Laboratories that develop cell lines need to put one living cell into each well of a plate, and to prove it afterwards. Today a technician shares out cells, moves plates and checks wells under a microscope. They need an automated single cell processing workstation: a closed cabinet that stores plates, adds medium, places the cells and records each well unattended.

Samples must stay cold while they wait. Pictures must stay sharp while the cooling runs. Whatever touches cells is replaced between samples, and the inside must be disinfected without reaching in. Nobody may reach moving parts.

The maker builds laboratory instruments from sheet metal and machined parts. Its milling machine takes 1 m, two fitters do the assembly, and there is no money for hard tooling on the machine itself.

| Item | Target or limit |
|---|---|
| Volume | 40 a year |
| Manufacturing cost | €60,000 |
| Plates | 96 wells, ANSI/SLAS, 127.76 × 85.48 × 14.35 mm |
| Tips | universal 200 µL, mouth 5.2 mm, taper 1:12 |
| Plates stored | at least 10 |
| Liquid per stroke | 200 µL per tip |
| Wells with exactly one cell | at least 70%, with a picture |
| Waiting samples | 10 °C or colder in a 22 °C room |
| Air at the plates | filtered, at most 3 °C above the room |
| Payload | 0.5 kg carried, 0.2 kg where cells are placed |
| Crossing the work area | 2 s |
| Space, all fitted and opened | 2,000 wide, 1,200 deep, 1,750 mm high |
| Mass | 320 kg |
| Supply and enclosure | one 230 V, 10 A outlet; 1,200 W; IP20 |
| Hand force to open | 40 N |
| Safety | ISO 14119 interlock, emergency stop |
| Operator's screen | 15 inch, VESA 75 |

The designer's answer:

**What the brief asks of the machine**

The wells span 63 × 99 mm at 9 mm pitch. Storage, tips, cold samples and the place where cells are dispensed must all lie within one handler's reach. The heaviest carried load is only 0.5 kg, or 4.9 N, so stiffness and position matter more than strength.

**Getting one cell into a well**

1. *Print, don't dilute.* Diluting to a mean of one cell a well gives exactly one in e⁻¹ = 37% of wells, far below 70%. I use a bought thermal print chip with 640 nozzles, watched by a camera. It sits under a moulded polycarbonate cartridge, replaced for each sample. As a consumable, the cartridge can carry the cost of a mould.

2. *Move the plate, keep the chip and microscope in line.* Moving the chip would mean moving the optics with it. The plate rides on a stage with 200 × 130 mm of travel. The chip hangs 1.65 mm above it and a 4x objective looks up from below. The nest is an open frame with an 80 × 116 mm window, 8.5 mm beyond the outer wells' centres. On axis the light cone needs 24 × tan(17.5°) = 7.6 mm there.

3. *Focus on both ends of the drop's path.* The well floors lie 12.65 mm below the chip. The focus axis travels 19 mm, which leaves at least 3 mm at each end.

4. *Hang the cartridge lift from the right side beam.* This leaves the deck below it free. The lift raises the cartridge 50 mm for filling. The price is a long chain of joints, so each fixed joint from the right posts to the lift arm has two pins. I estimate that the chip lands within 2.9 mm of the optical axis. Four set screws then centre its holder, with 3 mm each way.

**One head for plates and liquid**

5. *Gantry, not a jointed arm.* The work area is 700 × 500 mm. An arm at the middle of the rear would need √(350² + 500²) = 610 mm of reach, and its foot would take the racks' place. The gantry travels 700 × 500 × 300 mm.

6. *Belts on the long axes.* Crossing 700 mm in 2 s on a 10 mm lead needs at least 2,100 rpm. A 12 mm screw with 900 mm between bearings should stay below about 1,900 rpm to keep clear of whirling. A belt costs less than a thicker screw. X and Y run at 500 mm/s.

7. *The bridge is a 40 × 80 mm aluminium profile.* Its outer walls alone have I = 476,000 mm⁴. With about 11 kg at mid-span, it sags 108 × 872³ / (48 × 69,000 × 476,000) = 0.05 mm.

8. *Pipettor in front, gripper behind.* Separate heads would need a second set of axes. Eight 3.5 mm pistons use 24.5 mm of their stroke for liquid: 9.62 × 24.5 = 236 µL. The last 5.5 mm strips the tips. The fingers point backward into the shelves, and their ledges carry the plate. At 20 N of grip, a 10 × 11 mm finger bends about 0.12 mm over its free 104 mm.

**Force needed and force available**

| Axis | Need | Available |
|---|---|---|
| X | 20.5 kg with payload (estimate) × 5 m/s² = 103 N for 0.1 s, plus friction | 100 N rated; 1.2 N m / 9.55 mm ≈ 125 N peak |
| Y | 11.5 kg with payload (estimate) × 5 m/s² = 58 N | the same |
| Z | 6.5 kg with payload (estimate) = 64 N upward; the weight helps to push on tips | 220 N rated; brake 2π × 0.4 / 0.01 = 251 N |
| Stage X, Y | 2.7 kg (estimate) × 2 m/s² = 5 N | 360 N rated |
| Pipettor | stripping eight tips | 180 N, or 22.5 N a tip before friction |
| Gripper | hold a plate that rests on ledges | 20 N |
| Lift | under 3 kg (estimate) = 30 N | 180 N |
| Focus | optics with their plate and table, 1.2 kg (estimate) = 12 N | 100 N |

X, Y and Z run on 15 mm profile rails. Gripper, pipettor and stage use 12 mm rails, and lift and focus use crossed-roller tables. Z and stage have ball screws in paired angular-contact bearings.

**Cold samples without a shaking picture**

9. *A chiller in its own housing.* Air cooling of 20 m³/h through a 10 K drop is 6.7 W/K × 10 = 67 W. A thermoelectric unit at a coefficient of 0.5 would reject about 200 W beside the plates. I use a small compressor on rubber mounts, in a module on its own feet. The docking bracket also has rubber mounts, and the collar stops 0.5 mm short of the cabinet.

10. *Cool the wells from below.* The well floors rest on a pedestal and the skirt hangs free. With an estimated 0.67 W/K to a 3 °C block and 0.17 W/K from 22 °C air, they settle at (0.67 × 3 + 0.17 × 22) / 0.84 = 7 °C.

**A cabinet that opens within its own footprint**

11. *The door slides up.* A hinged door 994 mm wide would swing far beyond the 1,200 mm depth. Raised 450 mm, this one tops out at 1,571 mm. Two constant-force springs carry 68 N of its estimated 71 N. Magnets hold it at each end, and hydraulic dampers stop it.

12. *Lock until the axes stand.* From 500 mm/s at 5 m/s² they stop in 0.1 s. The safety relay cuts the UV lamp at once and drops motor power 0.5 s later. Only then does it let the solenoid draw the bolt; without power, a key draws it by hand. A UV-C lamp disinfects the surfaces it shines on with the door locked; its effect in the shadows is to be tested. Little of its light gets under the shelves, so before release the workstation must be made to withstand hydrogen peroxide vapour, given under a sealed tent with the door raised; the tent stays shut until the vapour is cleared. The dose, the resistance of materials and electrics, and the added cost have to be worked out. The model doesn't have this change yet: it still has only the lamp for disinfection.

13. *Welded base, bolted upper frame.* A one-piece welded frame would need machining after welding, and it is too large for a 1 m mill. The base is mainly 40 × 4 mm steel tube under a 12 mm aluminium deck. Above it stand hollow profiles no longer than 957 mm, which the mill can drill accurately. The angle across the rear posts is 1,036 mm long, so it has to be drilled in a jig.

**How the pieces are made at 40 a year**

- Steel base: sawn tube and bar, laser-cut tabs, jig welding, powder coat.
- Deck: 1,035 mm wide, so laser cut and drilled in a jig.
- Covers, door and chiller housing: laser-cut steel or aluminium sheet, flat, bent or rolled, with a bent bar round the door.
- Frame beams and bridge: sawn 6063 profile, drilled and tapped.
- Head, stage, lift, nests and racks: mainly 6061, milled or laser cut then machined, and anodised.
- Nozzles: turned stainless. Piston bushes: turned acetal.
- Tank and tip bin: welded stainless.
- Panes, gasket and lagging: laser cut from acrylic, rubber and foam.
- Bought: rails, screws, motors, optics, chip, supplies, computer, safety parts, filters and refrigeration parts.

**Leads and hoses**

One hybrid cable per motor carries the windings and, on most axes, the encoder and the home switch. Chains of 38 mm bend radius carry the gantry's cables. Coolant hoses end in shut-off couplings over a tray.

**Order of assembly and service**

1. Weld the base, fit the feet, slide in the wired electrical plate and fit the floor.
2. Add the deck, side frames and X beams.
3. Fit the gantry with its bench-built head, then the top beams.
4. Lower in the stage and optics as one unit, hang the lift and centre the holder.
5. Fit racks, nests and bin, then front and door, side covers and screen, rear cover and roof.
6. Build and dock the chiller.

For service the roof lifts off alone. With the rear cover off and three screws out, the electrical plate draws out backward.

**Check against the brief**

- Volume: the machine itself needs no hard tooling, but two fitters have only 2 × 220 / 40 = 11 days' work for each machine; to be tested.
- Cost: not costed; parts and working hours must be priced against the €60,000 before release. Belts, stock profiles, laser-cut sheet and a single mould serve it.
- Plates and tips: met; nests and shelves are 128.3 × 86 mm, and the standard's largest plate is 128.26 × 85.98 mm, so none may be cut undersize. Nozzle cones are 1:12, from 4.75 to 5.5 mm, so they wedge in the 5.2 mm mouth.
- Storage: met, 13 shelves.
- Liquid: met, 236 µL displaced.
- Adding medium: not shown. The model has no medium reservoir yet; its place and volume have to be worked out.
- Whatever touches cells: met; tips and plates are disposable, and the chip is glued to its cartridge and goes with it. The waste cup on the stage stands loose, and must be changed too.
- Single cells and pictures: to be tested.
- Sample temperature: 7 °C estimated, to be tested; only one plate is cooled, and those in the racks are not. The buyer must say whether samples also wait there; if so, more cooled nests are needed.
- Air: HEPA filtered; temperature to be tested.
- Payload: met on force, 0.5 and 0.2 kg.
- Crossing: 700 / 500 + 0.1 = 1.5 s, to be tested with the real moving mass.
- Space: met, 1,765 × 1,056 × 1,571 mm with screen, chiller and raised door.
- Mass: first estimated at 250 kg; a tally of pieces suggests about 280 kg. To be weighed.
- Supply: with the motors drawing an estimated 6 A at 48 V, (288 + 336 + 48) / 0.85 + 255 = 1,046 W. That draw and the compressor's starting current are to be tested.
- IP20: vents are 4 mm holes and slots up to 8 mm wide; to be tested.
- Hand force: magnets 26 + weight 3 − dampers 6 = 23 N, plus friction; to be tested.
- Safety: lock, door switch and stop button are fitted; conformity to be tested.
- Screen: met, VESA 75.
- Disinfection: missed in the shadows with the lamp alone.

Weak spots: the lift's estimated error nearly uses up its 3 mm of adjustment. This stays open until the tolerances from posts to chip are worked out, or the holder gets more play. Lift and reader post stand in corners of the head's travel, so the controller must keep the head out. Only one nozzle can feed the cartridge.

design.py (build123d, millimetres) builds the pieces and their assembly, and ends with product, the parts list, where each made piece names the folder of its shop programs. Its other words: bodies: what moves as one, the first standing still; joins: how the copies of a body hold; joints: a tree, each at 0 in the pose drawn; stops: copies that meet at the end of a range; couples: gears, screws, belts and cables; followers: pushed along until they touch; springs: their two ends; cables: drawn only; order: each copy with the way it comes from, and how far; show: about six seconds of the product at work; slings: cloth or cord fast to two bodies; yearly: how many are made in a year; spec: the ratings, loads, sizes and flows of such a product; drives: what moves each axis; tools: tool points with their payload. Part 1 of 8:

FILE: design.py
"""Single cell workstation: cabinet, gantry with pipetting and gripping head, print station, racks and chiller."""
import math
from collections import defaultdict, namedtuple
from contextlib import contextmanager
from functools import cache

from build123d import *


RIGHT, BACK, UP = Vector(1, 0, 0), Vector(0, 1, 0), Vector(0, 0, 1)
LEFT, FRONT, DOWN = -RIGHT, -BACK, -UP
SIDES = (-1, 1)
# A size of three pairs is a block: from and to in x, y and z, about the datum of its assembly.

# ---- Cabinet. Datum: on the floor, under the middle of the surround's face
HALF, BOTTOM, TOP, CORNER, DEPTH = 520, 45, 1145, 60, 948
SKIN = 1.5
WALL = HALF - SKIN
COVER_FRONT, COVER_LIP = 31.5, 440
COVER_SCREW_Z = (261, 926)
SIDE_WINDOW_Y, SIDE_WINDOW_Z, SIDE_WINDOW_R = (152, 780), (240, 614), 25
SIDE_PANE, PANE_LAP = 3, 10
PORT_Y, PORT_Z, PORT_DEPTH = (644, 874), (1016, 1084), 12.5
INLET_Y, INLET_SCREWS, SOCKET_Y, SOCKET_PITCH, PORT_MID = 825, 48, 727, (44, 34), 1050
STOP_AT, STOP_HOLE, STOP_ROOM, STOP_BEZEL = (64, 308), 22.3, 31, (38, 2)  # 22 mm control-station hole, IEC 60947-5-1
SERVICE_AT, SERVICE_HOLE = (60, 188), 20
AIR_PORT_Y, AIR_PORT_Z, AIR_PORT_H, AIR_PORT_R = (265, 465), (280, 400), 60, 15  # the middles of the return and the supply port
FEED_AT, LINK_AT, GLAND_HOLE, GROMMET_HOLE = (740, 130), (770, 130), 16.3, 20  # the chiller's mains and network leads
TRAY = (100, 413), (35, 248), (29, BOTTOM - 0.5)
TRAY_EAR, TRAY_RUNNER, TRAY_LEDGE, TRAY_SCREWS = 12, (3.5, 26, 5), 12.5, (19.5, 140)  # measured from the tray's wall
FILTER_AT, FILTER, FILTER_SCREWS = (-265, 450), (305, 70), 280  # under the cross beam
BASE_FAN_AT, FAN_SCREWS = (0, 112), 71.5
REAR_SCREW_Z, REAR_SCREW_X = (300, 650, 1000), (150, 450)
FLOOR_FLANGES, FLANGE_SCREW_X, FLANGE_SCREW_Z = (15, 25), (-420, -210, 0, 210, 420), 60  # front and rear; the rear one holds the rear cover's lower edge
FOOT_SLOT, FOOT_WINDOW, FOOT_WINDOW_ANGLE = 16, 56, 41  # in the covers' rolled lower edge
ROOF, ROOF_FLANGE, ROOF_Y, ROOF_SCREW_X, SPACER = 2, 15, (COVER_FRONT, 944.5), (-400, 0, 400), 65

# ---- Frame
TUBE, FLOOR_TUBE, TUBE_WALL, TUBE_R = 40, 30, 4, 6
CELL, CELL_WALL, CELL_WEB, CELL_CORE = 40, 2.5, 8, 6.8  # closed-face profile, 40 x 40 and 40 x 80
FRAME_FRONT, FRAME_REAR = 33, 945
POST_X, INNER = WALL - CELL / 2, WALL - CELL
FRONT_Y, REAR_Y = FRAME_FRONT + CELL / 2, FRAME_REAR - CELL / 2
DECK_TOP, DECK = 220, 12
RAIL_TOP = DECK_TOP - DECK
RAIL_Z = RAIL_TOP - TUBE / 2
FOOT_X, FOOT_Y, FOOT_PLATE_Z = 475, (252, 870), (58, 70)
FLOOR_RAIL_Z, RUNNER_X = BOTTOM + SKIN + FLOOR_TUBE / 2, 400
BEARER_X = -TRAY[0][1] - TRAY_SCREWS[0], TRAY[0][0] - TRAY_SCREWS[0], TRAY[0][1] + TRAY_SCREWS[0]  # over the floor's left edge and over the tray's two runners
BEARER_Y = TRAY[1][0], FOOT_Y[0] - FLOOR_TUBE / 2
POST_TOP, SIDE_BEAM_DOWELS = TOP - CORNER, 66
X_BEAM_Z, SIDE_BEAM_Z, TOP_BEAM_Z = 870, 755, TOP - ROOF - SPACER - CELL / 2
DECK_SCREW_X, FLOOR_SCREW_X, LIP_SCREW_X, LIP_SCREW_Y = 300, (-360, 0, 360), 448, (330, 790)
LIP_TAB, REAR_BAR = (42, 30, 12), 15  # the two rear rails are flat bars, and the wired plate passes under them
CLEAT = (-3, 3), (10, 73), (120, RAIL_TOP - TUBE)
CLEAT_X, CLEAT_SCREWS = 515, ((22, 130), (22, 156))
SCOPE_OPENING = (185, 320), (132, 228)
CABLE_SLOTS = {"gantry": (150, 822), "mains": (-445, 817), "stage": (-101, 175), "saddle": (200, 597), "left": (-464, 110), "right": (464, 110), "reader": (448, 664)}
CABLE_SLOT, LIGHT_HOLE_AT, SMALL_HOLE, BUSH_WALL, BUSH_COLLAR = (54, 22), (503, 18), 12, 2, 8  # the collars keep spills out of the base

# ---- Front
FACE, RIM, RIM_DEPTH, SPLIT_Z, SEAM = 3, 2, 31, 288, 0.5
LIGHT_W, LIGHT_D, LIGHT_TOP = 12, 8, 1072
OPENING_HALF, OPENING_TOP, OPENING_R = 445, 845, 20
DOOR_HALF, DOOR_Z, DOOR_R, DOOR_FRONT, DOOR_SKIN = 497, (235, 1121), 50, -21, 2
DOOR_BACK = DOOR_FRONT + DOOR_SKIN
DOOR_RIM = 3, 10
WINDOW_HALF, WINDOW_Z, WINDOW_R, DOOR_PANE = 415, (314, 770), 20, 5
PULL_Z, PULL, PULL_RIM, PULL_PROUD, PULL_DEEP, PULL_R, PULL_EDGE = 359, (492, 46), 10, 4, 16, 10, 1
DOOR_TRAVEL = 450
DOOR_POST, DOOR_POST_X, DOOR_POST_TOP = (20, 30), 465, 1115
DOOR_RAIL_Z, DOOR_RAIL_PITCH, DOOR_RAIL_SPARE = (302, 1092), 125, 5
# A stop on each door post holds two dampers, and two lugs on each stile meet them. A shove at 1 m/s is 3.6 J, on two dampers of 3.5 J. Datum: the post's outer face
DOOR_STOP, DOOR_STOP_Z, DOOR_STOP_SCREWS = ((0, 16.5), (7, 32), (-38, 38)), 873, (20, 56)
DOOR_STOP_NOSE, DAMPER_Y, DAMPER, DAMPER_PROUD, DAMPER_NUT = (12, -12.5, 14), -6.5, (8, 41), 8, (10, 3)
DOOR_LUG, DOOR_LUG_SCREWS = ((-2.5, 16.5), (0, 11.5), (-11, 11)), (2.5, 11)
DOOR_POST_FACE, DAMPER_REACH = DOOR_POST_X + DOOR_POST[0] / 2, DOOR_STOP[2][1] + DAMPER_PROUD
DOOR_LUG_Z = DOOR_STOP_Z + DAMPER_REACH + DOOR_LUG[2][1], DOOR_STOP_Z - DAMPER_REACH - DOOR_LUG[2][1] - DOOR_TRAVEL  # for shut and for open
STILE_X, STILE_Z, STILE, STILE_FINGER = (428, 484), (290, 835), 6, 456
STUD_X, STUD_Z = 436, (350, 525, 700)
ANCHOR, ANCHOR_Z, MAGNET = (14, 41, 24), 307, (8, 4.5, 5)
CATCH, CATCH_R, CATCH_SCREWS, CATCH_SLOT = (25, 22, 23, 1), 4, (11, 15), 6.4
# A band of 25 x 0.5 set to a radius of 26 pulls E b t^3 / (26.4 R^2) = 34 N; its drum is 1.2 times that radius
BAND_Y, BAND_W, BAND_T, DRUM_R = 18, 25, 0.5, 31
LOCK_AT, LOCK, LOCK_BOLT, LOCK_STROKE, LOCK_SCREWS = (438, 4, 814), (24, 44, 28), (8, 6), 15, (22, 18)  # the bolt's axis on the lock's face
RELEASE_AT, RELEASE, RELEASE_KEY, RELEASE_HOLE = (LOCK_SCREWS[0], LOCK_AT[2]), 8, 4, 9  # the lock's auxiliary release (ISO 14119), in the surround's right edge
SEAL_NOTCH, SEAL_PLAY = (452, 478), 0.3  # where the door's seal passes its rails
LAMP_SHADE, SHADE_SCREWS = (240, 60, 796), (200, 850)  # half length, rear edge and level of the shade under the UV tube
PANEL_SCREW_Z = (252, 270)
SCREEN_AT, SCREEN = (552, -100, 699), (344, 18, 232)
VESA, VESA_PLATE = 75, (100, 5, 130)  # VESA MIS-D 75
ARM_PAD, ARM_END, ARM_SCREW_Y, ARM_CABLE_Y = 15, 400, (180, 380), 150
ARM_X, ARM_Z = HALF + ARM_PAD + TUBE / 2, SIDE_BEAM_Z - CELL / 2

# ---- Profile rails: width, height, hole pitch, counterbore, screw; the block's width, length, height, hole square
Guide = namedtuple("Guide", "w h pitch sink d block_w block_l block_h square")
G15 = Guide(15, 15, 60, 5.3, 4, 34, 61.4, 28, 26)  # HGR15 and HGH15CA
G12 = Guide(12, 8, 25, 4.5, 3, 27, 45.4, 13, 20)  # MGN12H
RAIL_SCREW_PITCH = 50  # the least that is screwed down

# ---- Gantry. Its datums lie on the floor under the head: the bridge's at y = 0, the column's under the head's face. Sizes
HEAD_X, HEAD_Y, HEAD_Z = -158, 350, 559
X_RANGE, Y_RANGE, Z_RANGE = (-350 - HEAD_X, 350 - HEAD_X), (80 - HEAD_Y, 580 - HEAD_Y), (-285, 15)
LANE_Y = 360  # with its face on this line the head crosses the whole cabinet, between the lift and the racks
X_RAIL, X_RAIL_Z, X_BLOCKS = 860, X_BEAM_Z + CELL, 37.5
CARRIAGE_X, CARRIAGE, REAR_CARRIAGE_Y = (-68, 106), 12, 814
CARRIAGE_Z = X_RAIL_Z + G15.block_h
BRIDGE_X, BRIDGE_Z = 82, CARRIAGE_Z + CARRIAGE + CELL
BRIDGE_FACE, BRIDGE_TOP = BRIDGE_X - CELL / 2, BRIDGE_Z + CELL
BRIDGE_GAP = 2  # its ends run clear of the door posts and the rear cover
BRIDGE_SCREWS, BRIDGE_HEEL, BRIDGE_DOWEL, REAR_STOP = 10, (862, 884), 845, 42  # at the driven end two dowels, 80 apart, keep the bridge square
Y_RAIL, Y_RAIL_MID, Y_BLOCKS = 640, 492, (129, 195)
COLUMN_T = 12
COLUMN_RIGHT = BRIDGE_FACE - G15.block_h
COLUMN_FACE = COLUMN_RIGHT - COLUMN_T
COLUMN = (COLUMN_FACE, COLUMN_RIGHT), (98, 226), (596, 1075)
Z_RAIL, Z_RAIL_AT, Z_BLOCKS = 460, (129, 830), (360, 450)
Z_SCREW_Y, Z_BEARING_Z, Z_SCREW_L, Z_NUT_AT, Z_HOME_AT = 195, 960, 352, 36, (178, 925)
PULLEY_R, BELT_T, BELT_W, BELT_MID = 30 / math.pi, 2.4, 9, 19.5  # 20 teeth, HTD 3M
DRIVE_PLATE, DRIVE_REACH, DRIVE_SCREWS = 6, 53, (-19, 3)
X_PULLEYS, X_BELT_Y = 448, REAR_Y - DRIVE_REACH
Y_PULLEYS, Y_BELT_Z, Y_CLAMP_Y = (110, 868), BRIDGE_Z + CELL / 2 + DRIVE_REACH, 200
BELT_SQUEEZE = 0.4
CLAMP = (-16, 16), ((BELT_SQUEEZE - BELT_T) / 2, 14), (0, 22)
CLAMP_GROOVE, CLAMP_CAP, CLAMP_SCREWS, CLAMP_MOUNTS = (3.5, 13.5), 4, (9, 18), (8, 8)
STOP_WALL, STOP_FOOT = ((0, 8), (-17, 17), (0, 27)), ((8, 38), (-17, 17), (0, 8))
STOP_SCREWS, X_STOP_GAP, Y_STOP_GAP, STOP_SENSOR = (17, 30), 7, 10, (11.5, 12)
BUFFER, BUFFER_Z = (12, 15), 21.5  # it lies between the rail's top and the carriage, and stops an axis from full speed
CHAIN_W, CHAIN_H, CHAIN_R, CHAIN_WALL, CHAIN_LINK, CHAIN_TAB, CHAIN_SCREWS = 30, 15, 38, 2.5, 20, 20, 10
CHAIN_RISE = 2 * CHAIN_R + CHAIN_H
X_CHAIN_Y, X_CHAIN_END, X_CHAIN_RUN = 831, 70, 390  # chain and tray lie behind the column even when it squeezes its rear buffer
Y_CHAIN_FIXED, Y_CHAIN_END, Y_CHAIN_RUN = 470, 140, 290
Z_CHAIN_X, Z_CHAIN_Y, Z_CHAIN_FIXED, Z_CHAIN_END, Z_CHAIN_RUN = -47, 214, 830, 396, 190
CHAIN_TRAY_X, CHAIN_TRAY_SCREWS, CHAIN_SHEET = (-350, 110), (-320, -120, 80), 2
CHAIN_TRAY_Z = CARRIAGE_Z - CHAIN_RISE

# ---- Ball-screw drives. Datum: on the screw's axis at the bearing face, z along the screw, y away from the seat. Sizes
Spindle = namedtuple("Spindle", "d lead journal outer width body body_l flange flange_l flats pcd")
S12 = Spindle(12, 10, 8, 22, 7, 24, 27, 40, 8, 30, 32)
S8 = Spindle(8, 5, 6, 17, 6, 18, 26, 31, 4, 20, 25)
AXIS_H, CAP_GAP = 22, 0.2  # the bearings stand so far out of their seat, and the cap clamps them
DRIVE_BLOCK = (-22, 22), (-AXIS_H, 21), (-57, -CAP_GAP)
BAY, SPINE, SPINE_SCREWS = (-51, -17), (8, -12), (-27, -41)
BEARING_CAP, CAP_SCREWS, COUPLING_Z, COUPLING_SCREWS, SPINDLE_END = (44, 26, 3), 17.5, -46, (-42, -25), -32
END_BLOCK, END_SCREWS, END_SENSOR = ((-18, 18), (-AXIS_H, 14), (0, 12)), 12, -16.5
END_BEARING = 6, 13, 5
PAD = 26, 14, 3
# Stepper frames: side, hole square, pilot, screw
Nema = namedtuple("Nema", "side square pilot d")
N23, N17, N14, N11 = Nema(57, 47.14, 38.1, 4), Nema(42, 31, 22, 3), Nema(35, 26, 22, 3), Nema(28, 23, 22, 2.5)
# Motors: frame, length of the stack, length of encoder and brake behind it, shaft
MOTORS = {"X motor": (N23, 112, 20, 8), "Gantry motor": (N23, 76, 20, 8), "Z motor": (N17, 48, 44, 5), "Stage motor": (N17, 40, 20, 5), "Gripper motor": (N11, 32, 0, 6),
          "Pipette motor": (N17, 34, 18, 8), "Lift motor": (N14, 36, 14, 6), "Focus motor": (N14, 28, 14, 6)}
MOTOR_PLUG, SENSOR_PORT, SENSOR_L, SENSOR_PITCH, SENSOR_NUT = (8, 18, 10), 6, 18, 0.5, (7, 2.5)

# ---- Head. Datum: the middle of its face's lower edge
HEAD_FACE = (-128, 128), (0, 3), (0, 118)
HEAD_WINDOW, HEAD_SCREW_Z = ((92, 115), (7, 64)), (15, 111)
CHEEK_X, CHEEK, BACK_Y, BACK_T = 122, 12, 84, 10
BACK_Z, BACK_NECK, CHEEK_SCREW_Z = (20, 330), 40, (30, 105)
UPRIGHT_X, UPRIGHT_T, SHOULDER_X, SHOULDER_TOP, TAB_Z = (97, 110), 12, 73, 133, 104
HEAD_TOP_Z = 290, 300
TONGUE, TONGUE_SENSOR_Z, TONGUE_NOTCH = (14, 9), 13.5, (21, 67)
YOKE_OUT, YOKE_IN, YOKE_Y = (116, 94, 13), (86, 63, 6), (7, 17)  # outside its corners are cut off, inside they are round
YOKE_Z, YOKE_BLEND, YOKE_TAB_R = 120, 8, 7
YOKE_SCREW_X, YOKE_SCREW_Z = (-34.5, -11.5, 11.5, 34.5), 206
PISTON_BLOCK_HALF, PISTON_BLOCK_Z, PISTON_LEG = 42, (195, 233), (19, 8, 275)
PIPETTE_SCREW_Y, PIPETTE_RAIL, PIPETTE_RAIL_Z, PIPETTE_BLOCK_Z, PIPETTE_STROKE = 22, 100, 235, 257, 30
CHANNELS, WELL_PITCH, ROW_Y = 8, 9, 12  # ANSI/SLAS 4 well pitch
FEED_X = (CHANNELS - 1) * WELL_PITCH / 2  # the right-hand nozzle, which alone wears a tip when the cartridge is fed
PISTON, PISTON_HEAD, PISTON_TIP_Z = 3.5, (7, 3), 57
# Each piston runs in its own bush, over its seal, and its head floats in the bar: 0.65 to each side, against 0.45 of play in the two joints that have no pins
PISTON_FLOAT, PISTON_BUSH, PISTON_PLAY, BUSH_PLAY, CYLINDER_BORE = (0.65, 0.05), (7, 7), 0.03, 0.02, 3.8
PIPETTE_RAIL_PINS, PIPETTE_BLOCK_PINS = 80, 28
PISTON_BAR, BAR_SCREW_X = ((-50, 50), (6, 18), (110, YOKE_Z)), 39
CYLINDERS = (-54, 54), (4, 27), (20, 70)
# The gland of 0.75 squeezes the ring's cord by 25%, and by 16% with the least cord and the piston at the side of its bush
SEAL_GROOVE, SEAL_PLATE, SEAL_SCREWS = (5, 1.5), ((-38, 38), (6, 25), (70, 73)), ((-27, 0, 27), 20)
BRACE, BRACE_NOTCH, BRACE_SCREWS = ((-115.5, 115.5), (27, 35), (12, 70)), (45, 21), (40, (38, 62))  # it takes the force of picking up tips to the cheeks
BRACE_CLEAT, BRACE_CLEAT_Z, BRACE_CLEAT_SCREWS = (10, 10, 18), (20, 49), 4
# Universal 200 uL tips (Axygen T-200 pattern): mouth 5.2, taper 1 in 12. At 6.5 deep the cone is 0.09 larger, with 2.5 to go to the ejector
TIP_BORE, TIP_TAPER, TIP_MOUTH = 5.2, 12, 6.5
NOZZLE_CONE, NOZZLE_SHANK, NOZZLE_SPIGOT, NOZZLE_BORE = (4.75, 9), 5.5, (4, 6), 2
NOZZLE_PLAY, NOZZLE_LEAD = 0.04, (0.3, 0.8)
EJECTOR, EJECTOR_X, EJECTOR_ROD, EJECTOR_HEAD, EJECT = ((-51, 51), (4, 18), (9, 12)), 46, 4, (7, 3.5), 5.5
SPRING_POCKET = 6.5, 10
EJECTOR_TOP = PISTON_BAR[2][0] - PIPETTE_STROKE + EJECT
HEAD_FLOOR_Z, HEAD_FLOOR_STEM, FLOOR_SCREWS, FLOOR_DOWELS = (12, 20), 32, (17, 22.5), 26
GRIP_Y, GRIP_Z, GRIP_RAIL, JAW_X, JAW_TRAVEL = 52, 45, 200, 65, 12.5
GRIP_MOUNT = (16, 23), (36, 68), (20, 62)
CARRIER = (-17, 17), (-14, 19), (-26, 26)
FINGER_X, FINGER_Y, FINGER_Z, JAW_Y, LEDGE, FINGER_PAD = (52, 62), (38, 210), (8, 19), 140, (46.5, 2), (2, 60, 10)
FINGER_SCREW_Y, GRIP_CENTRE_Y = (44, 63), 175
Z_SLIDE = (COLUMN_FACE - G15.block_h - 12, COLUMN_FACE - G15.block_h), (BACK_Y + BACK_T, 165), (235, 482)
Z_SLIDE_SCREWS, Z_BRACKET_LEG, Z_BRACKET_SCREWS = (247, 282, 317), (10, 147), (155, 7)

# ---- Microplate and nests: ANSI/SLAS 1 footprint, long side along y
PLATE, NEST_POCKET, PLATE_SKIRT = (85.48, 127.76, 14.35), (86, 128.3), (1.3, 2.3)  # it stands on its skirt: wall, and room under the wells
NEST, NEST_WAIST, NEST_NOTCH, NEST_SCREWS = (100, 142, 8), 37, 42, (30, 58)
LUG, LUG_LEAD, LUG_AT = (12, 6, 4), 1.5, (30, 56)
# The right-hand nozzle comes over the left-hand file of cold plate and tip box with the head at x = -343; the other seven then hang beside them
NEST_ROW, COLD_X, LID_X, COLD_SPACER = 530, -280, HEAD_X, 45  # side by side, so that the head reaches each past the others
TIP_NEST, TIP_SPACER, TIP_BOX = (COLD_X, 262), 55, (52, 9)  # so far back and so high that the fingers' ledges get under the box
# The wells' floors lie on a pedestal, and the skirt hangs free: 0.67 W/K against 0.17 W/K from air at 22 C keeps them at 7 C with the block at 3 C
PEDESTAL, COLD_PROBE_Y = (2 * NEST_WAIST, 103, 2.5), 36
COLD_BLOCK, COLD_CHANNEL, COLD_DAM, COLD_LEGS = (74, 142, 20), (19, 57, 10, 15), 7, (-32, 32)
COLD_RECESS, COLD_GASKET, COLD_PORT = (50, 130, 1.2), 1.5, (15, 10, 6.8)
HOSE_AT = NEST_ROW, DECK_TOP + COLD_SPACER + COLD_BLOCK[2] - COLD_PORT[1]  # the hoses stay above the deck, away from the electrics
COLD_TRAY, COLD_TRAY_WALL, COLD_TRAY_BOSS, COUPLING_L = ((-94, 50), (-78, 78), (0, 10)), 3, (10, 16), 40
BIN, BIN_GRIP, BIN_PINS, BIN_PIN_OFF = ((-140, -40), (22, 138), (DECK_TOP, 290)), (60, 16, 14), 60, 3.5

# ---- Print station
CHIP_X, CHIP_Y, CHIP_Z = 240, 205, 354
STAGE_X, STAGE_Y, STAGE_X_RANGE, STAGE_Y_RANGE = 190.5, 209.5, (-116, 84), (-56, 74)
LOAD_AT = STAGE_X + STAGE_X_RANGE[0], STAGE_Y + STAGE_Y_RANGE[1]
FIRST_FILE = CHIP_X - FEED_X - STAGE_X  # the travel that brings the right-hand file of wells under the chip
STATION_X, STATION_Y, STATION_T, STATION_STEP = (-60, 345), (132, 410), 15, (170, 228)
STATION_TOP = DECK_TOP + STATION_T
STATION_SCREWS, STATION_DOWELS = ((-40, 350), (-40, 398), (333, 144), (335, 350)), ((-10, 350), (333, 180))
STAGE_X_RAIL, STAGE_X_RAIL_MID, STAGE_X_RAIL_Y, STAGE_X_BLOCKS = 320, 174.5, (310, 390), 30
STAGE_X_BEARING, STAGE_X_SCREW_Y, STAGE_X_SCREW_L, STAGE_X_NUT = 8, 250, 248, -50
STAGE_X_FOOT, STAGE_X_FOOT_SCREWS = 45, (38, (7, 19))
SADDLE = (-55, 55), (280, 545), (STATION_TOP + G12.block_h, STATION_TOP + G12.block_h + 8)
STAGE_Y_RAIL, STAGE_Y_RAIL_MID, STAGE_Y_RAIL_X = 180, 387, 35
STAGE_Y_BEARING, STAGE_Y_SCREW_L, NEST_REACH = 488, 194, 167
STAGE_CARRIAGE, STAGE_TOWER, TOWER_SCREWS = (49, 23, 8), (19, 260), (11, 14)
# The nest is a thin frame with a bevelled tip. It overhangs the cross head of an arm, in whose face three screws stand in notches
STAGE_NEST_Z, NEST_BEVEL, NEST_BEVEL_END = (330, 338), 7, -56
NEST_ARM_Z, NEST_ARM_HEAD, NEST_ARM_NOTCH, NEST_ARM_SCREW_X = (316, 326), (78, 104), (9, 9), (-6, 18, 42)
NEST_ARM_SCREW_Y, NEST_ARM_DOWELS = 84.5, ((-10, 97), (42, 97))
STAGE_WINDOW, STAGE_NOTCH = (80, 116), 3  # the outer wells' middles and the objective's cone, 7.6 in radius at the underside
CUP_AT, CUP, CUP_SEAT, CUP_WALL, CUP_PLAY = (82, 48), (20, 24, 20), 8, 2, 0.2
TABLE_W, TABLE_H, TABLE_SCREW_X = 50, 21, 15  # crossed-roller tables
# The lift stands clear of the head while the right-hand nozzle is over the cartridge
LIFT_X, LIFT_FACE, LIFT_STROKE, LIFT_TABLE, LIFT_TABLE_Z = 413, 315, 50, 125, 542.5
LIFT_COLUMN, LIFT_COLUMN_HEAD, LIFT_COLUMN_STEP = ((LIFT_X - 25, LIFT_X + 40), (LIFT_FACE, LIFT_FACE + 15), (430, 795)), (468, 700), (LIFT_X + 25, 535)
HANGER, HANGER_SCREWS = ((434, INNER), (LIFT_FACE - 30, LIFT_FACE), (700, 795)), ((443, 459), (715, 755))
# Every joint from the side frame to the arm has two pins. With their holes within 0.05 and the posts within 1, the chip stands within 2.9 of the microscope's axis
HANGER_FOOT, HANGER_FOOT_Y, HANGER_DOWEL_Z = (10, 440), (345, 430), (708, 787)
LIFT_BASE_PINS, LIFT_TABLE_PINS = (541, 600), 105
LIFT_PLATE = (LIFT_X - 66, LIFT_X + 20), (LIFT_FACE - TABLE_H - 10, LIFT_FACE - TABLE_H), (404, 610)
LIFT_PLATE_STEP, LIFT_PLATE_NECK, LIFT_PLATE_TOE = (LIFT_X - 61, 460), (LIFT_X - 46, 420), 426
LIFT_GROOVE = (LIFT_X - 39, LIFT_X - 22), 476, 1  # its sides, lower end and depth
LIFT_SLOT_X, LIFT_SLOT_Z, LIFT_SLOT, LIFT_FLAG_Z, LIFT_FLAGS = LIFT_X - 46, (481, 503, 590), (10, 14), (512, 527), (24, 30)
LIFT_ARM, LIFT_ARM_RIB = ((LIFT_PLATE[0][0], LIFT_X + 7), (281, 300), (394, 404)), ((310, 362), 409)
LIFT_ARM_ROOT, LIFT_ARM_SCREWS, LIFT_ARM_DOWELS, LIFT_ARM_WAY = LIFT_X - 20, 10, 42, (350, 268)  # screws, dowels and the chip lead's way
# The stepped block at the lift's foot is hollow, and keeps splashes from the pulse board. Two leads plug in through its windows
LIFT_BLOCK, LIFT_BLOCK_WALL = ((364, 428), (262, LIFT_PLATE[1][0]), (418, 472)), 2
LIFT_BLOCK_FOOT, LIFT_BLOCK_SCREWS = ((367, 422), 272, 404.5), (26, 411)  # the foot's sides, face and lower edge; pitch and level of its screws
LIFT_BLOCK_WINDOWS, LIGHT_PIPE, LIFT_BLOCK_NOTCH = (((370, 395), (450, 466)), ((400, 419), (458, 466))), ((385, 391), (426, 447)), 6
# Four set screws centre the holder on the microscope, 3 each way; three jack screws set its tilt and its height, 1 each way
HOLDER, HOLDER_Z, HOLDER_PLAY, HOLDER_WALL, ARM_OPENING = ((-26, 54), (-24, 24)), (398, 408), 3, 7, ((-14.5, 30), (-20, 20))
HOLDER_CLAMPS, HOLDER_SETS, HOLDER_WASHER, PLUNGER = ((-21.5, -5), (37, -11), (37, 11)), (12, 0, 401), (16, 1.5), (9, 0.8, 4)
HOLDER_JACKS, TUB_FLOOR, HOLDER_NOSE = ((-21.5, 5), (46, -19), (46, 19)), HOLDER_Z[0] - 1, 20
LIFT_NUT_Z, LIFT_SHELF_Z = 580, 682
LEAD_REACH, NUT_BLOCK, NUT_BLOCK_SCREWS, SHELF = 50, (36, 32, 14), 13, (40, 70, 8)
CARTRIDGE, CARTRIDGE_FLANGE, CHIP = 22, (34, 30, 2.5), (12, 8, 0.7)
CARTRIDGE_WALL, CARTRIDGE_KEY, CARTRIDGE_LAND, CARTRIDGE_DRAFT, CARTRIDGE_PLAY = 2, 6, 3, 0.6, 0.6
CARTRIDGE_NOSE, CARTRIDGE_FEED, FLEX, CONTACT_Z = (14, 10, 10), (9, 5), 0.2, 5
# The latch is a low strap with a sloping tail. A flat knurled wheel lies flush in its back, and presses its toe on the cartridge's flange
LATCH, LATCH_SCREW, LATCH_WHEEL, LATCH_SLOPE = ((10, 59), (-7, 7), (0, 7.5)), 40, (16, 3.5), (7, 6)
LATCH_TOE, LATCH_HEEL, LATCH_RELIEF, LATCH_SEAT = 19.5, 49, 0.5, LATCH[2][1] - LATCH_WHEEL[1]
PULSE_BOARD_AT, PULSE_BOARD, BOARD_EDGE, BOARD_T, BOARD_SPACER = (sum(LIFT_BLOCK[0]) / 2, sum(LIFT_BLOCK[2]) / 2), (58, 48), 4, 1.6, 6
FOCUS_BRACKET, FOCUS_TABLE, FOCUS_Z, FOCUS_X = ((212, 312), (140, 150), (100, DECK_TOP)), 65, 168, 290
FOCUS_RANGE, CHIP_FOCUS = (-10, 9), 6  # the chip is sharp at +6, and the wells' floors 12.65 lower
FOCUS_PLATE, FOCUS_NUT_Z = ((212, 310), (171, 181), (136, 200)), 140
# At 4x the sensor of 14.6 x 12.6 sees 3.65 x 3.15, at 0.7 um a pixel; the 32 x 20 nozzles, at a pitch of 0.08, cover 2.5 x 1.55 in the middle of the chip
WORKING_DISTANCE, OBJECTIVE, OBJECTIVE_WINDOW, SCOPE, CAMERA = 34, (38, 61), 27, (34, 105), (29, 42)
SCOPE_SHOULDER = CHIP_Z - CHIP_FOCUS - WORKING_DISTANCE - OBJECTIVE[1]
IONISER_AT, IONISER = (40, 180), (26, 60, 70)
DOOR_SWITCH_AT, DOOR_SWITCH, ACTUATOR, ACTUATOR_Z = (-380, 16), (24, 50, 48), (36, 16, 22), 250

# ---- Racks. Datum: on the floor under the front of the first divider
RACK_AT, RACK_PITCH, RACK_DEPTH, RACK_Z = (-156, 670, 0), 135, 130, (327, 548)
DIVIDER, RACK_BASE, RACK_TOP, RACK_BACK = 6, 12, 6, 4
SHELF_Z = (335, 415, 495), (335, 453), (335, 415, 495), (335, 380, 425, 470, 515)
SHELF_T, SHELF_FRONT, SHELF_SCREW_X, SHELF_NOTCH = 5, -7, 54, 15
SHELF_PAD, SHELF_PAD_HALF, SHELF_PADS, SHELF_PLATE_Y, SHELF_LUG = 4, 45, (6, 110), 61.5, (30, 4.2)
RACK_LEG_X, RACK_NOTCH = (67.5, 472.5), (8, 6)
READER_POST, READER_POST_TOP = (411, 690), 590
# The reader looks forward over the rack, to the right of the Z slide's way; a plate held on the lane shows it the label on its rear end from 99 away
READER_X, READER_Z, READER, READER_SCREWS, READER_ARM = 348, 572, (66, 12, 30), (54, 18), 5
READER_BACK = READER_POST[1] + CELL / 2
# The drilled cross beam over the racks is an angle on the rear posts, behind the Z column's way
CROSS_BEAM, CROSS_BEAM_HALF, CROSS_BEAM_Z, CROSS_BEAM_BACK = (40, 60, 6), WALL - SEAM, 617, FRAME_REAR - CELL
CROSS_BEAM_FACE, CROSS_BEAM_LEDGE = CROSS_BEAM_BACK - CROSS_BEAM[2], CROSS_BEAM_Z + CROSS_BEAM[2]
CROSS_HOLE, CROSS_HOLE_Z, CROSS_HOLE_PITCH, CROSS_HOLE_COUNT, CROSS_HOLE_PAIR = 7, (632, 656), 114, 8, (258, 306)
POST_TIE, POST_TIE_SCREWS = (20, 12, 30), (872, 881)  # from the top of the light post back to the beam's ledge: width, height, length of its heel
PROBE_BLOCK, PROBE_STRIP = ((324, 376), (CROSS_BEAM_FACE - 34, CROSS_BEAM_FACE), (634, 678)), (448, 8, 651)  # the strip's right end, thickness and top
PROBE_SCREW_X, PROBE_SCREW_Z, PROBE_AT, AIR_PROBE = (347, 388, 416, 438), 642, (366, 877), (8, 28, 10)

# ---- Electrics in the base: each unit's middle on the plate, and its width, depth, height and number of plugs
PANEL = (-440, 440), (232, 890), (FLOOR_RAIL_Z + FLOOR_TUBE / 2, FLOOR_RAIL_Z + FLOOR_TUBE / 2 + 6)
UNITS = {"Motor supply": ((-280, 475), (215, 115, 50, 2)), "Control supply": ((-320, 338), (159, 97, 30, 5)), "Chip supply": ((-160, 338), (99, 82, 30, 2)),
         "Computer": ((280, 420), (230, 190, 70, 8)), "Contactor": ((-100, 690), (45, 84, 74, 5)),
         "Safety relay": ((-170, 690), (23, 114, 74, 7)), "Terminal block": ((-285, 640), (120, 50, 45, 6)), "Earth bar": ((-300, 800), (132, 14, 14, 8))}
DRIVE, DRIVE_COUNT, DRIVE_FIRST, DRIVE_PITCH, SECOND_CONTACTOR = (34, 118, 76, 7), 9, (-30, 690), 45, (-110, 565)
# The breaker lies on its side on a tongue of the plate; its 45 mm nose (DIN 43880) with toggle and test button stands through the rear cover
BREAKER_X, BREAKER, BREAKER_NOSE, BREAKER_TONGUE = -380, (64, 85, 36, 2), (45, 5), (-320, FRAME_REAR - 2)
CONTROLLER_AT, CONTROLLER = (20, 450), (160, 100)
UNIT_EAR, UNIT_PLUG, PLUG_PITCH = (12, 3), (12, 12, 6), 16
# Plugs on the boards, about their middles
CONTROLLER_PLUGS = {**{name: (20 * k - 60, -42) for k, name in enumerate(("left light", "UV lamp", "ioniser", "scope lamp", "right light", "base fan", "filter fan"))},
                    **{name: (20 * k - 60, 42) for k, name in enumerate(("supply", "safety", "drive bus", "x home", "stage home", "pulse bus", "computer"))}}
PULSE_PLUGS = {"supply": (-8, 17), "bus": (10, 17), "chip": (-12, -17)}

# ---- Chiller module. Datum: on the floor, under the middle of its face, which stands back behind the stop button
MODULE_AT, MODULE_HALF, MODULE_DEPTH, MODULE_Z, MODULE_R, MODULE_SKIN = (-792, 100, 0), 249, 605, (40, 549), 55, 1.2
MODULE_RIM, MODULE_SEAM, MODULE_LIP, MODULE_BASE, MODULE_REAR = 9, 1, 22, 6, 2
MODULE_FLOOR = MODULE_Z[0] + MODULE_SKIN + MODULE_BASE
MODULE_FEET, MODULE_CLEAT, MODULE_CLEAT_SCREWS = (193, (45, 545)), (300, 30, 2), (120, 21)
VENT_D, VENT_PITCH, VENT_COLUMNS, VENT_Z, VENT_LOZENGE = 4, 6, 67, (82.5, 262.5), (16, 7)
COLLAR_Y, COLLAR_Z, COLLAR_R = (14, 565), (72, 488), 35
# Air cooler: from the return port through the coil to the blower, and through the filter to the supply port. A bulkhead carries coil and filter. Sizes
DUCT_SEAL, DUCT_GAP = (8, 3), 2
COOLER_Y = sum(AIR_PORT_Y) / 2 - MODULE_AT[1]
COOLER = (138, MODULE_HALF - MODULE_SKIN - DUCT_GAP), (COOLER_Y - 110, COOLER_Y + 110), (MODULE_FLOOR + SKIN, MODULE_FLOOR + 400)
COOLER_LIP, COOLER_BULKHEAD, COOLER_SHELF_Z, COOLER_SCREW_Z, COOLER_FEET, COOLER_LEAD = 18, 195, (85, 338), (70, 190, 310, 425), (54, 160), (153, -40)
COIL, COIL_FLANGE, COIL_Z, COIL_SCREWS, COIL_PORT_Z, COIL_ELBOW = (130, 180, 30), (164, 196, 3), 195, (148, 120), (115, HOSE_AT[1]), (27, 40, 70)
BLOWER, BLOWER_SCREWS, BLOWER_EYE = (120, 32), 105, 90
HEPA, HEPA_Z, HEPA_FLANGE, HEPA_RIM, HEPA_SCREWS = (130, 90, 30), 392, (164, 3), 6, (148, 70)
# Tank: 1.1 litres to the filler, of square tube between two plates, on a plastic plinth and lagged with foam. Sizes
TANK_AT, TANK, TANK_PLATE, TANK_EAR, TANK_PLINTH, TANK_SCREWS = (-35, 480), (100, 150, 2, 4), 4, 12, 6, (70, 112)
TANK_Z = MODULE_FLOOR + TANK_PLINTH + TANK_PLATE, MODULE_FLOOR + TANK_PLINTH + TANK_PLATE + TANK[1]
TANK_PORT_Z, TANK_PROBE, LAGGING = 80, (28, 100), 10
STUB, STUB_PLAY, DRAIN_STUB_Z = (8, 1, 30), 0.1, 92  # for hoses of 8 bore, which are held by ear clamps
EVAPORATOR_PORTS, EVAPORATOR_STUB = (20, TANK_PORT_Z, 234), 10  # water on the right, refrigerant on the left
MODULE_UNITS = {"Condenser": ((0, 75), (400, 40, 220)), "Compressor": ((-130, 300), (150, 150, 190)), "Filter drier": ((-226, 290), (20, 80, 32)),
                "Evaporator": ((-156, TANK_AT[1] + EVAPORATOR_PORTS[0]), (50, 93, 210)), "Pump": ((130, 500), (90, 60, 115, 1)),
                "Thermostat": ((45, 250), (150, 70, 60, 9)), "Earth bar": ((30, 340), UNITS["Earth bar"][1])}
COMPRESSOR_FEET, COMPRESSOR_MOUNT, DRIER_Z = (110, 160), (20, 15), 22
TUNNEL, TUNNEL_EAR, TUNNEL_SCREWS, CONDENSER_FAN = (201.5, 140, 220.5), 16, (211, (30, 115)), (172, 38, 152)
PIPE_X, PIPE_Z = -175, (MODULE_FLOOR + DRIER_Z, 240)
MODULE_INLET = 60, FEED_AT[1]
BULKHEADS = {"filler": ("Filler", -65, 180), "vent": ("Overflow", -25, 197), "drain": ("Drain cock", -15, 66), "condensate": ("Drain cock", 215, 75),
             "network": ("Network socket", -10, LINK_AT[1])}
DOCK_Z, DOCK, DOCK_SCREWS, DOCK_MOUNT = RAIL_Z, (75, 50, 30, 3), (10, 16), (10, 10)

# ---- Screws: ISO 4762, ISO 7380 and ISO 10642. All but those of covers, earths and the cartridge latch go in with medium threadlocker
CAP, BUTTON, SUNK = "Cap screw", "Button screw", "Countersunk screw"
NORM = {CAP: "ISO4762", BUTTON: "ISO7380", SUNK: "ISO10642"}
PITCH = {2.5: 0.45, 3: 0.5, 4: 0.7, 5: 0.8, 6: 1, 8: 1.25, 12: 1.75}
CLEARANCE = {2.5: 2.9, 3: 3.4, 4: 4.5, 5: 5.5, 6: 6.6, 8: 9}
CAP_HEAD = {2.5: (4.5, 2), 3: (5.5, 2.5), 4: (7, 3), 5: (8.5, 4), 6: (10, 5), 8: (13, 6)}
COUNTERBORE = {2.5: 5, 3: 6, 4: 8, 5: 10, 6: 11, 8: 14}
NUT = {4: (7, 3.2), 6: (10, 5.2), 8: (13, 6.8), 12: (18, 10.8)}
CLINCH = {3: (4.2, 6.3, 1.5), 4: (5.4, 7.9, 2)}  # hole, body, height
WASHER, TERMINAL = 0.5, (1, 20, 5)
LEAD_IN, PRESS, DATUM_PIN, PIN_SLOT = 0.5, 0.02, (3, 10), 2


# ======== Features that many pieces share ========

def mid(span):
    return (span[0] + span[1]) / 2


def size(span):
    return span[1] - span[0]


def about(middle, width):
    return middle - width / 2, middle + width / 2


def block(xs, ys, zs, mode=Mode.ADD):
    with Locations((mid(xs), mid(ys), mid(zs))):
        Box(abs(size(xs)), abs(size(ys)), abs(size(zs)), mode=mode)


def spot(x=0, y=0, z=0, axis=UP, across=None):
    """A place whose z points along axis and whose x points across."""
    return Location(Plane((x, y, z), across or (RIGHT if abs(axis.X) < 0.5 else BACK), axis))


def rod(d, start, way, length, mode=Mode.ADD):
    with Locations(spot(*start, way)):
        Cylinder(d / 2, length, align=(Align.CENTER, Align.CENTER, Align.MIN), mode=mode)


BORES, LEAD_INS = [], []


def bore(d, start, way, length):
    BORES.append((d, Vector(start), way, length))
    rod(d, start, way, length, Mode.SUBTRACT)


def lead_in(d, start, way):
    LEAD_INS.append((d, Vector(start), way))
    with Locations(spot(*start, way)):
        Cone(d / 2 + LEAD_IN, d / 2, LEAD_IN, align=(Align.CENTER, Align.CENTER, Align.MIN), mode=Mode.SUBTRACT)


def seat_bore(d, start, way, length):
    """A bore that something is pushed into."""
    bore(d, start, way, length)
    lead_in(d, start, way)


def outline(*corners):
    """A sketch through the corners (u, v), or (u, v, radius) where one is rounded."""
    turn = sum(a[0] * b[1] - b[0] * a[1] for a, b in zip(corners, corners[1:] + corners[:1]))
    with BuildSketch(mode=Mode.PRIVATE) as s:
        Polygon(*[c[:2] for c in corners[::1 if turn > 0 else -1]], align=None)
        for c in corners:
            if len(c) > 2 and c[2]:
                fillet(s.vertices().sort_by_distance((c[0], c[1], 0))[0], c[2])
    return s.sketch


def mirrored(*corners):
    """The outline of which the corners are the right half."""
    return outline(*corners, *[(-c[0], *c[1:]) for c in reversed(corners)])


def oblong(us, vs, r=0):
    return outline((us[0], vs[0], r), (us[1], vs[0], r), (us[1], vs[1], r), (us[0], vs[1], r))


def slots(places, length, width, angle=0):
    with BuildSketch(mode=Mode.PRIVATE) as s:
        with Locations(*places):
            SlotOverall(length, width, rotation=angle)
    return s.sketch

def folded(t, *corners):
    """The section of a bent sheet: one face runs through the corners (u, v, inside radius), the metal lies to its left."""
    points = [Vector(*c[:2]) for c in corners]
    ways = [(b - a).normalized() for a, b in zip(points, points[1:])]
    near, far = [], []
    for c, point, a, b in zip(corners, points, ways[:1] + ways, ways + ways[-1:]):
        across = point + UP.cross(a + b) * (t / (1 + a.dot(b)))
        r, left = c[2] if len(c) > 2 else 0, a.cross(b).Z > 0
        near.append((point.X, point.Y, r and r + t * left))
        far.append((across.X, across.Y, r and r + t * (not left)))
    return outline(*near, *reversed(far))


def along_x(sketch, xs, mode=Mode.ADD):
    """Extrudes a sketch in y and z."""
    extrude(Plane.YZ.offset(xs[0]) * sketch, size(xs), dir=RIGHT, mode=mode)


def along_y(sketch, ys, mode=Mode.ADD):
    """Extrudes a sketch in x and z."""
    extrude(Plane.XZ.offset(-ys[0]) * sketch, size(ys), dir=BACK, mode=mode)


def along_z(sketch, zs, mode=Mode.ADD):
    """Extrudes a sketch in x and y."""
    extrude(Plane.XY.offset(zs[0]) * sketch, size(zs), dir=UP, mode=mode)


def turned(*corners):
    """Revolves the corners (radius, z) about z."""
    revolve(Plane.XZ * outline(*corners), Axis.Z)


def hexagon(flats, zs, mode=Mode.ADD):
    with BuildSketch(mode=Mode.PRIVATE) as s:
        RegularPolygon(flats / 2, 6, major_radius=False)
    along_z(s.sketch, zs, mode)


def square(pitch, z=0, x=0, y=0):
    return [(x + a * pitch / 2, y + b * pitch / 2, z) for a in SIDES for b in SIDES]


def row(count, pitch, middle=0):
    return [middle + (k - (count - 1) / 2) * pitch for k in range(count)]


# ======== Hole series: a bolted joint gives each of its pieces its hole, so that they line up ========

# kind: clear, counterbored, countersunk, tapped, reamed (tight), slip or plain; d: the size of screw, pin or shank; sink: the counterbore's depth
Seat = namedtuple("Seat", "kind d at way depth sink pitch")
HOLES, SLOTS, BLANKS = defaultdict(list), defaultdict(list), {}


def around(at, way, r):
    plane = Plane(at, z_dir=way)
    return [at + across * (s * r) for across in (plane.x_dir, plane.y_dir) for s in SIDES]


def wall_depth(blank, at, way):
    """How far a hole runs through metal."""
    return min((t for point, _ in blank.find_intersection_points(Axis(at, way)) if (t := (point - at).dot(way)) > 0.01), default=math.inf)


def drillings(piece, blank):
    """Each hole of a piece with its steps (diameter, depth) from the mouth, and whether it ends in a drill's point."""
    found = []
    for hole in HOLES[piece]:
        steps, blind = [(hole.d if hole.kind == "plain" else CLEARANCE.get(hole.d), hole.depth)], False
        if hole.kind == "counterbored":
            steps.insert(0, (COUNTERBORE[hole.d], hole.sink))
        if hole.kind in ("tapped", "reamed", "slip"):
            pitch = hole.pitch if hole.kind == "tapped" else 0.2
            full = math.ceil(2 * (hole.depth + 1.5 * pitch)) / 2
            core = full + math.ceil(4 * pitch) / 2
            wall = wall_depth(blank, hole.at, hole.way)
            blind = core + 0.3 * hole.d + 1 < wall < math.inf
            if not blind and hole.d > 4:  # it may come out of a curved face
                wall = max([wall] + [t for at in around(hole.at, hole.way, hole.d / 2) if (t := wall_depth(blank, at, hole.way)) < wall + hole.d / 2])
            d = hole.d + PRESS * {"reamed": -1, "slip": 1}.get(hole.kind, 0)
            steps = [(d, full), (round(hole.d - pitch + 0.001, 2 if hole.d < 4 else 1), core)] if blind else [(d, wall if wall < math.inf else full)]
        found.append((hole, steps, blind))
    return found


def screw_holes(part, piece):
    cutters, BLANKS[piece] = [], part.part
    for hole, steps, blind in drillings(piece, part.part):
        corners, top = [(0, 0)], 0
        if hole.kind == "countersunk":
            top = 1.12 * hole.d - steps[0][0] / 2
            corners.append((1.12 * hole.d, 0))
        for d, depth in steps:
            corners += [(d / 2, top), (d / 2, depth)]
            top = depth
        corners.append((0, top + blind * steps[-1][0] / 2 / math.tan(math.radians(59))))
        cutters.append(spot(*hole.at, hole.way) * Solid.revolve((Plane.XZ * outline(*corners)).face(), 360, Axis.Z))
    for width, depth, place in SLOTS[piece]:
        cutters.append(place * Solid.extrude(slots([(0, 0)], width + PIN_SLOT, width).face(), UP * depth))
    if cutters:
        add(cutters, mode=Mode.SUBTRACT)


def catalogue_holes(piece):
    """The mounting holes of a bought unit."""
    for hole in HOLES[piece]:
        bore(hole.d if hole.kind == "tapped" else CLEARANCE[hole.d], hole.at, hole.way, hole.depth + (hole.kind == "tapped"))
        if hole.sink:
            bore(COUNTERBORE[hole.d], hole.at, hole.way, hole.sink)
        if hole.kind == "countersunk":
            with Locations(spot(*hole.at, hole.way)):
                Cone(1.12 * hole.d, hole.d / 2, 0.62 * hole.d, align=(Align.CENTER, Align.CENTER, Align.MIN), mode=Mode.SUBTRACT)


# ======== Placing: where each copy sits, what it moves with, and when it goes in ========

PLACES, BODIES, BODY_OF, SCREWS = defaultdict(list), defaultdict(list, frame=[]), {}, {}
JOINS, ORDER, JOINTS, COUPLES, DRIVES, SLINGS, SPRINGS, CABLES, STOPS = ([] for _ in range(9))
MOTOR_OF, SENSOR_OF, EARTH_OF, CLINCHED = {}, {}, {}, set()
now = {"datum": Location(), "body": "frame", "steps": ORDER}


@contextmanager
def on(body=None, datum=Location()):
    """What is put in meanwhile moves with that body, and is measured from that datum."""
    before = dict(now)
    now.update(body=body or now["body"], datum=now["datum"] * datum)
    yield
    now.update(before)


@contextmanager
def group(name, side, travel, **more):
    """What is put in meanwhile is built on the bench, and goes in as one."""
    before, now["steps"] = now["steps"], []
    yield
    before.append({"group": name, "steps": now["steps"]})
    now["steps"] = before
    step(["@" + name], side, travel, **more)


def point(at, datum=None):
    return ((datum or now["datum"]) * Pos(*at)).position


def direction(way, datum=None):
    return point(way, datum) - point((0, 0, 0), datum)


def numbers(vector):
    return [round(v, 3) + 0.0 for v in vector]


def place_of(copy):
    piece, _, number = copy.rpartition("-")
    return PLACES[piece][int(number) - 1]


def copy_of(piece, place=Location(), body=None):
    PLACES[piece].append(now["datum"] * place)
    name = f"{piece}-{len(PLACES[piece])}"
    BODY_OF[name] = body or now["body"]
    BODIES[BODY_OF[name]].append(name)
    return name


def step(copies, side=UP, travel=100, path=None, **more):
    way = {"path": [numbers(direction(move)) for move in path]} if path else {"from": numbers(direction(side)), "travel": travel}
    now["steps"].append({"put": list(copies), **({} if "in_place" in more else way), **more})


def put(piece, *places, side=UP, travel=100, body=None, **more):
    copies = [copy_of(piece, place, body) for place in places or [Location()]]
    step(copies, side, travel, **more)
    return copies if len(places) > 1 else copies[0]


def join(how, first, *others):
    JOINS.extend([first, other, how] for other in others)


def seat(copy, kind, d, at, way, depth, sink=0, pitch=None):
    """Notes a hole in the piece's own coordinates; copies of one piece share their holes."""
    own = place_of(copy).inverse() * now["datum"]
    hole = Seat(kind, d, Vector(numbers(point(at, own))), Vector(numbers(direction(way, own))), depth, sink, pitch or PITCH.get(d))
    holes = HOLES[copy.rpartition("-")[0]]
    for k, h in enumerate(holes):
        wall = (h.at - hole.at).dot(hole.way)
        if h.d != d or h.kind != kind or (hole.at + hole.way * wall - h.at).length > 0.01:
            continue
        opposite = h.way.dot(hole.way) < -0.99
        if abs(wall) < 0.01 or opposite and abs(wall - (DRIVE_PLATE if kind == "tapped" else depth)) < 0.01:
            return
        if opposite and kind == "tapped" and 0 < wall < h.depth + depth + 3 * hole.pitch:  # two threads that would meet are tapped as one
            holes[k] = h._replace(depth=wall)
            return
    holes.append(hole)


def bolt(screw, points, way, grip, *copies, sink=0, reach=0, **more):
    """Screws (head, size, length) at points on the outer face, through grip mm of the first copies, into the last."""
    head, d, length = screw
    name, screws = f"{head} M{d:g}x{length}", []
    SCREWS[name] = screw
    for at in map(Vector, points):
        for k, copy in enumerate(copies[:-1]):
            kind = "clear" if k else "countersunk" if head == SUNK else "counterbored" if sink else "clear"
            seat(copy, kind, d, at, way, grip, 0 if k else sink)
        if tuple(numbers(point(at + way * grip))) not in CLINCHED:
            seat(copies[-1], "tapped", d, at + way * grip, way, sink + length - grip)
        screws.append(copy_of(name, spot(*(at + way * sink), -way), BODY_OF[copies[-1]]))
    step(screws, -way, sink + length + 2 + reach, **more)


def clinch_nuts(d, points, way, sheet, host):
    """Nuts pressed in from behind a sheet, for screws that enter it at those points along way."""
    for at in map(Vector, points):
        seat(host, "plain", CLINCH[d][0], at, way, sheet)
        CLINCHED.add(tuple(numbers(point(at))))
        join("press", put(f"Clinch nut M{d}", spot(*(at + way * sheet), way), side=way, travel=10, body=BODY_OF[host]), host)


def earth_point(host, at, out, lead, sheet=0):
    """Toothed washer and ring terminal on bare metal: under a screw of their own or, in a sheet, on a flush stud. The wire leaves along lead."""
    with on(datum=spot(*at, out, out.cross(lead))):
        if sheet:
            seat(host, "plain", 4, Vector(0, 0, 0), DOWN, sheet)
            join("press", put("Clinch stud", Pos(0, 0, -sheet), side=DOWN, travel=12), host)
        put("Toothed washer", travel=12)
        EARTH_OF[host] = put("Earth lug", Pos(0, 0, WASHER), travel=12)
        if sheet:
            put("Nut M4", Pos(0, 0, WASHER + TERMINAL[0]), travel=12)
        else:
            bolt((BUTTON, 4, 6), [(0, 0, WASHER + TERMINAL[0])], DOWN, WASHER + TERMINAL[0], host)


def gland(at, out, sheet, piece="Cable gland"):
    """A cable gland that grips the lead where it passes a sheet, or another M16 bulkhead fitting; at lies on the face under its body."""
    put(piece, spot(*at, out), side=out, travel=10)
    put("Gland nut", spot(*(Vector(at) - out * sheet), -out), side=-out, travel=10)


def screw_in(piece, d, at, way, depth, host, out=0, reach=0, pitch=None):
    """A bought piece whose own thread goes depth into host at that point; its origin lies out mm before it."""
    seat(host, "tapped", d, Vector(at), way, depth, pitch=pitch)
    return put(piece, spot(*(Vector(at) - way * out), -way), side=-way, travel=depth + max(-out - depth, 0) + 2 + reach, body=BODY_OF[host])


def set_screw(length, at, way, hub, wall):
    """An M3 set screw in a hub or wall; at is where its tip bears."""
    seat(hub, "tapped", 3, Vector(at) - way * wall, way, wall - 1)
    put(f"Set screw M3x{length}", spot(*(Vector(at) - way * length), -way), side=-way, travel=wall + 2, body=BODY_OF[hub])


def dowel(d, length, points, way, grip, through, into):
    """ISO 2338 pins: a slip fit in grip mm of one copy, which lifts off them, and pressed into the other. The second of a pair lies in a slot that points at the first."""
    for k, at in enumerate(map(Vector, points)):
        if k:
            SLOTS[through.rpartition("-")[0]].append((d + PRESS, grip, place_of(through).inverse() * now["datum"] * spot(*at, way, at - Vector(points[0]))))
        else:
            seat(through, "slip", d, at, way, grip)
        seat(into, "reamed", d, at + way * grip, way, length - grip)
        pin = put(f"Dowel {d}x{length}", spot(*at, way), side=-way, travel=length + 2, body=BODY_OF[into])
        join("press", pin, into)


def stand_pins(d, length, points, way, proud, host):
    """ISO 2338 pins that are pressed into a face and stand proud of it. The next piece goes over them, or is pushed against them, before its screws are tightened."""
    for at in map(Vector, points):
        seat(host, "reamed", d, at, way, length - proud)
        join("press", put(f"Dowel {d}x{length}", spot(*(at - way * proud), way), side=-way, travel=length + 2, body=BODY_OF[host]), host)


def joint(name, kind, parent, moves, at, axis, span=None, **more):
    JOINTS.append({"name": name, "type": kind, "on": parent, "moves": moves, "at": numbers(point(at)), "axis": numbers(direction(axis)), **({"range": list(span)} if span else {}), **more})


# ======== Drives that several axes share ========

def guide(rail, g, length, place, host, offsets, body, screw, under=(), pitch=None, room=0):
    """A profile rail screwed to its host, and its blocks, which carry that body."""
    with on(datum=place):
        copy = copy_of(rail)
        blocks = [copy_of(f"Rail block {g.w}", Pos(offset, 0, 0), b) for offset, b in zip(offsets, body if isinstance(body, tuple) else [body] * len(offsets))]
        step([copy, *blocks], UP, 30)
        pitch = pitch or max(g.pitch, RAIL_SCREW_PITCH)
        holes, reach, done = row(int((length - 15) // pitch) + 1, pitch), g.block_l / 2 + g.d, []
        for shift in sorted(range(-120, 121, 5), key=abs):  # the blocks are pushed aside for the screws that they hide
            near = [(b, o) for b, o in zip(blocks, offsets) if shift and abs(o + shift) < (length - g.block_l) / 2 + 5]
            stands = [o + shift * ((b, o) in near) for b, o in zip(blocks, offsets)]
            free = [x for x in holes if x not in done and all(abs(x - o) >= reach for o in stands)]
            if free:
                aside = {"aside": {b: numbers(direction(RIGHT * shift)) for b, _ in near}} if shift else {}
                bolt(screw, [(x, 0, g.h) for x in free], DOWN, g.h + FACE * len(under), copy, *under, host, sink=g.sink, reach=room, **aside)
                done += free
    return blocks


def onto_blocks(copy, blocks, g, thickness, screw, sink=0):
    for carrier in blocks:
        with on(datum=now["datum"].inverse() * place_of(carrier)):
            bolt(screw, square(g.square, g.block_h + thickness), DOWN, thickness, copy, carrier, sink=sink)


def home_sensor(name, host, at, way, wall, proud=2):
    """An M5 x 0.5 optical switch goes in at that point, through the wall, and looks along way. A nut locks it, on the end that stands out further."""
    SENSOR_OF[name] = screw_in("Home sensor", 5, at, way, wall, host, -wall - proud, pitch=SENSOR_PITCH)
    face, out = (Vector(at) + way * wall, way) if 2 * proud > SENSOR_L - wall else (Vector(at), -way)
    put("Sensor nut", spot(*face, out), side=out, travel=10, body=BODY_OF[host])


def motor_of(axis, piece, plug, z=0):
    """A motor on the datum's z axis, with its plug to that side of the cabinet."""
    MOTOR_OF[axis] = copy_of(piece, spot(0, 0, z, UP, direction(plug, now["datum"].inverse())))
    return MOTOR_OF[axis]


def end_stops(axis, host, places):
    for k, place in enumerate(places):
        with on(datum=place):
            stop = put("End stop", travel=30)
            bolt((CAP, 5, 16), [(x, 0, STOP_FOOT[2][1]) for x in STOP_SCREWS], DOWN, STOP_FOOT[2][1], stop, host)
            screw_in("Buffer", 4, (0, 0, BUFFER_Z), RIGHT, 6, stop)
            if k == 0:
                home_sensor(axis, stop, (STOP_WALL[0][1], *STOP_SENSOR), LEFT, STOP_WALL[0][1])


def belt_drive(axis, motor_piece, host, span, hand, plug):
    """Datum: the motor's flange, z along its shaft, x toward the idler; the plates reach to y * hand."""
    parent, rotor, wheel = now["body"], axis + " rotor", axis + " idler"
    with group(axis + " motor", UP, 100, path=[UP * 3, FRONT * hand * 100]):
        plate = put("Motor plate", Location() if hand > 0 else spot(0, 0, DRIVE_PLATE, DOWN))
        motor, shaft = motor_of(axis, motor_piece, plug), copy_of(motor_piece + " shaft", body=rotor)
        step([motor, shaft], DOWN, 40)
        bolt((CAP, 4, 12), square(N23.square, DRIVE_PLATE), DOWN, DRIVE_PLATE, plate, motor)
        pulley = put("Pulley", travel=30, body=rotor)
        set_screw(4, (3.5, 0, 10.5), LEFT, pulley, 4.5)
    bolt((CAP, 5, 16), [(x, hand * DRIVE_REACH, DRIVE_PLATE) for x in DRIVE_SCREWS], DOWN, DRIVE_PLATE, plate, host)
    tensioner = put("Idler plate", spot(span, 0, DRIVE_PLATE, DOWN, LEFT) if hand > 0 else spot(span, 0, 0, UP, LEFT), travel=30)
    bolt((CAP, 5, 16), [(span - x, hand * DRIVE_REACH, DRIVE_PLATE) for x in DRIVE_SCREWS], DOWN, DRIVE_PLATE, host)
    seat(tensioner, "tapped", 6, Vector(span, 0, DRIVE_PLATE), DOWN, DRIVE_PLATE)
    axle, idler = copy_of("Idler axle", Pos(span, 0, 0)), copy_of("Idler", Pos(span, 0, 0), wheel)
    step([axle, idler], UP, 20)
    belt = put(axis.title() + " belt", in_place="wound")  # laid over both pulleys, and tensioned by the idler plate's slots
    joint(rotor, "hinge", parent, rotor, (0, 0, BELT_MID), UP)
    joint(wheel, "hinge", parent, wheel, (span, 0, BELT_MID), UP)
    COUPLES.append({"follows": wheel, "drive": rotor, "between": [idler, pulley], "belt": belt})
    # The drive limits the torque to 1.2 N m, on a pitch radius of 9.55 mm. The long rotors bring the load's inertia to 23 times their own
    DRIVES.append({"joint": axis, "by": [motor, shaft], "rated": 100, "peak": 125, "speed": 500})
    return pulley, belt
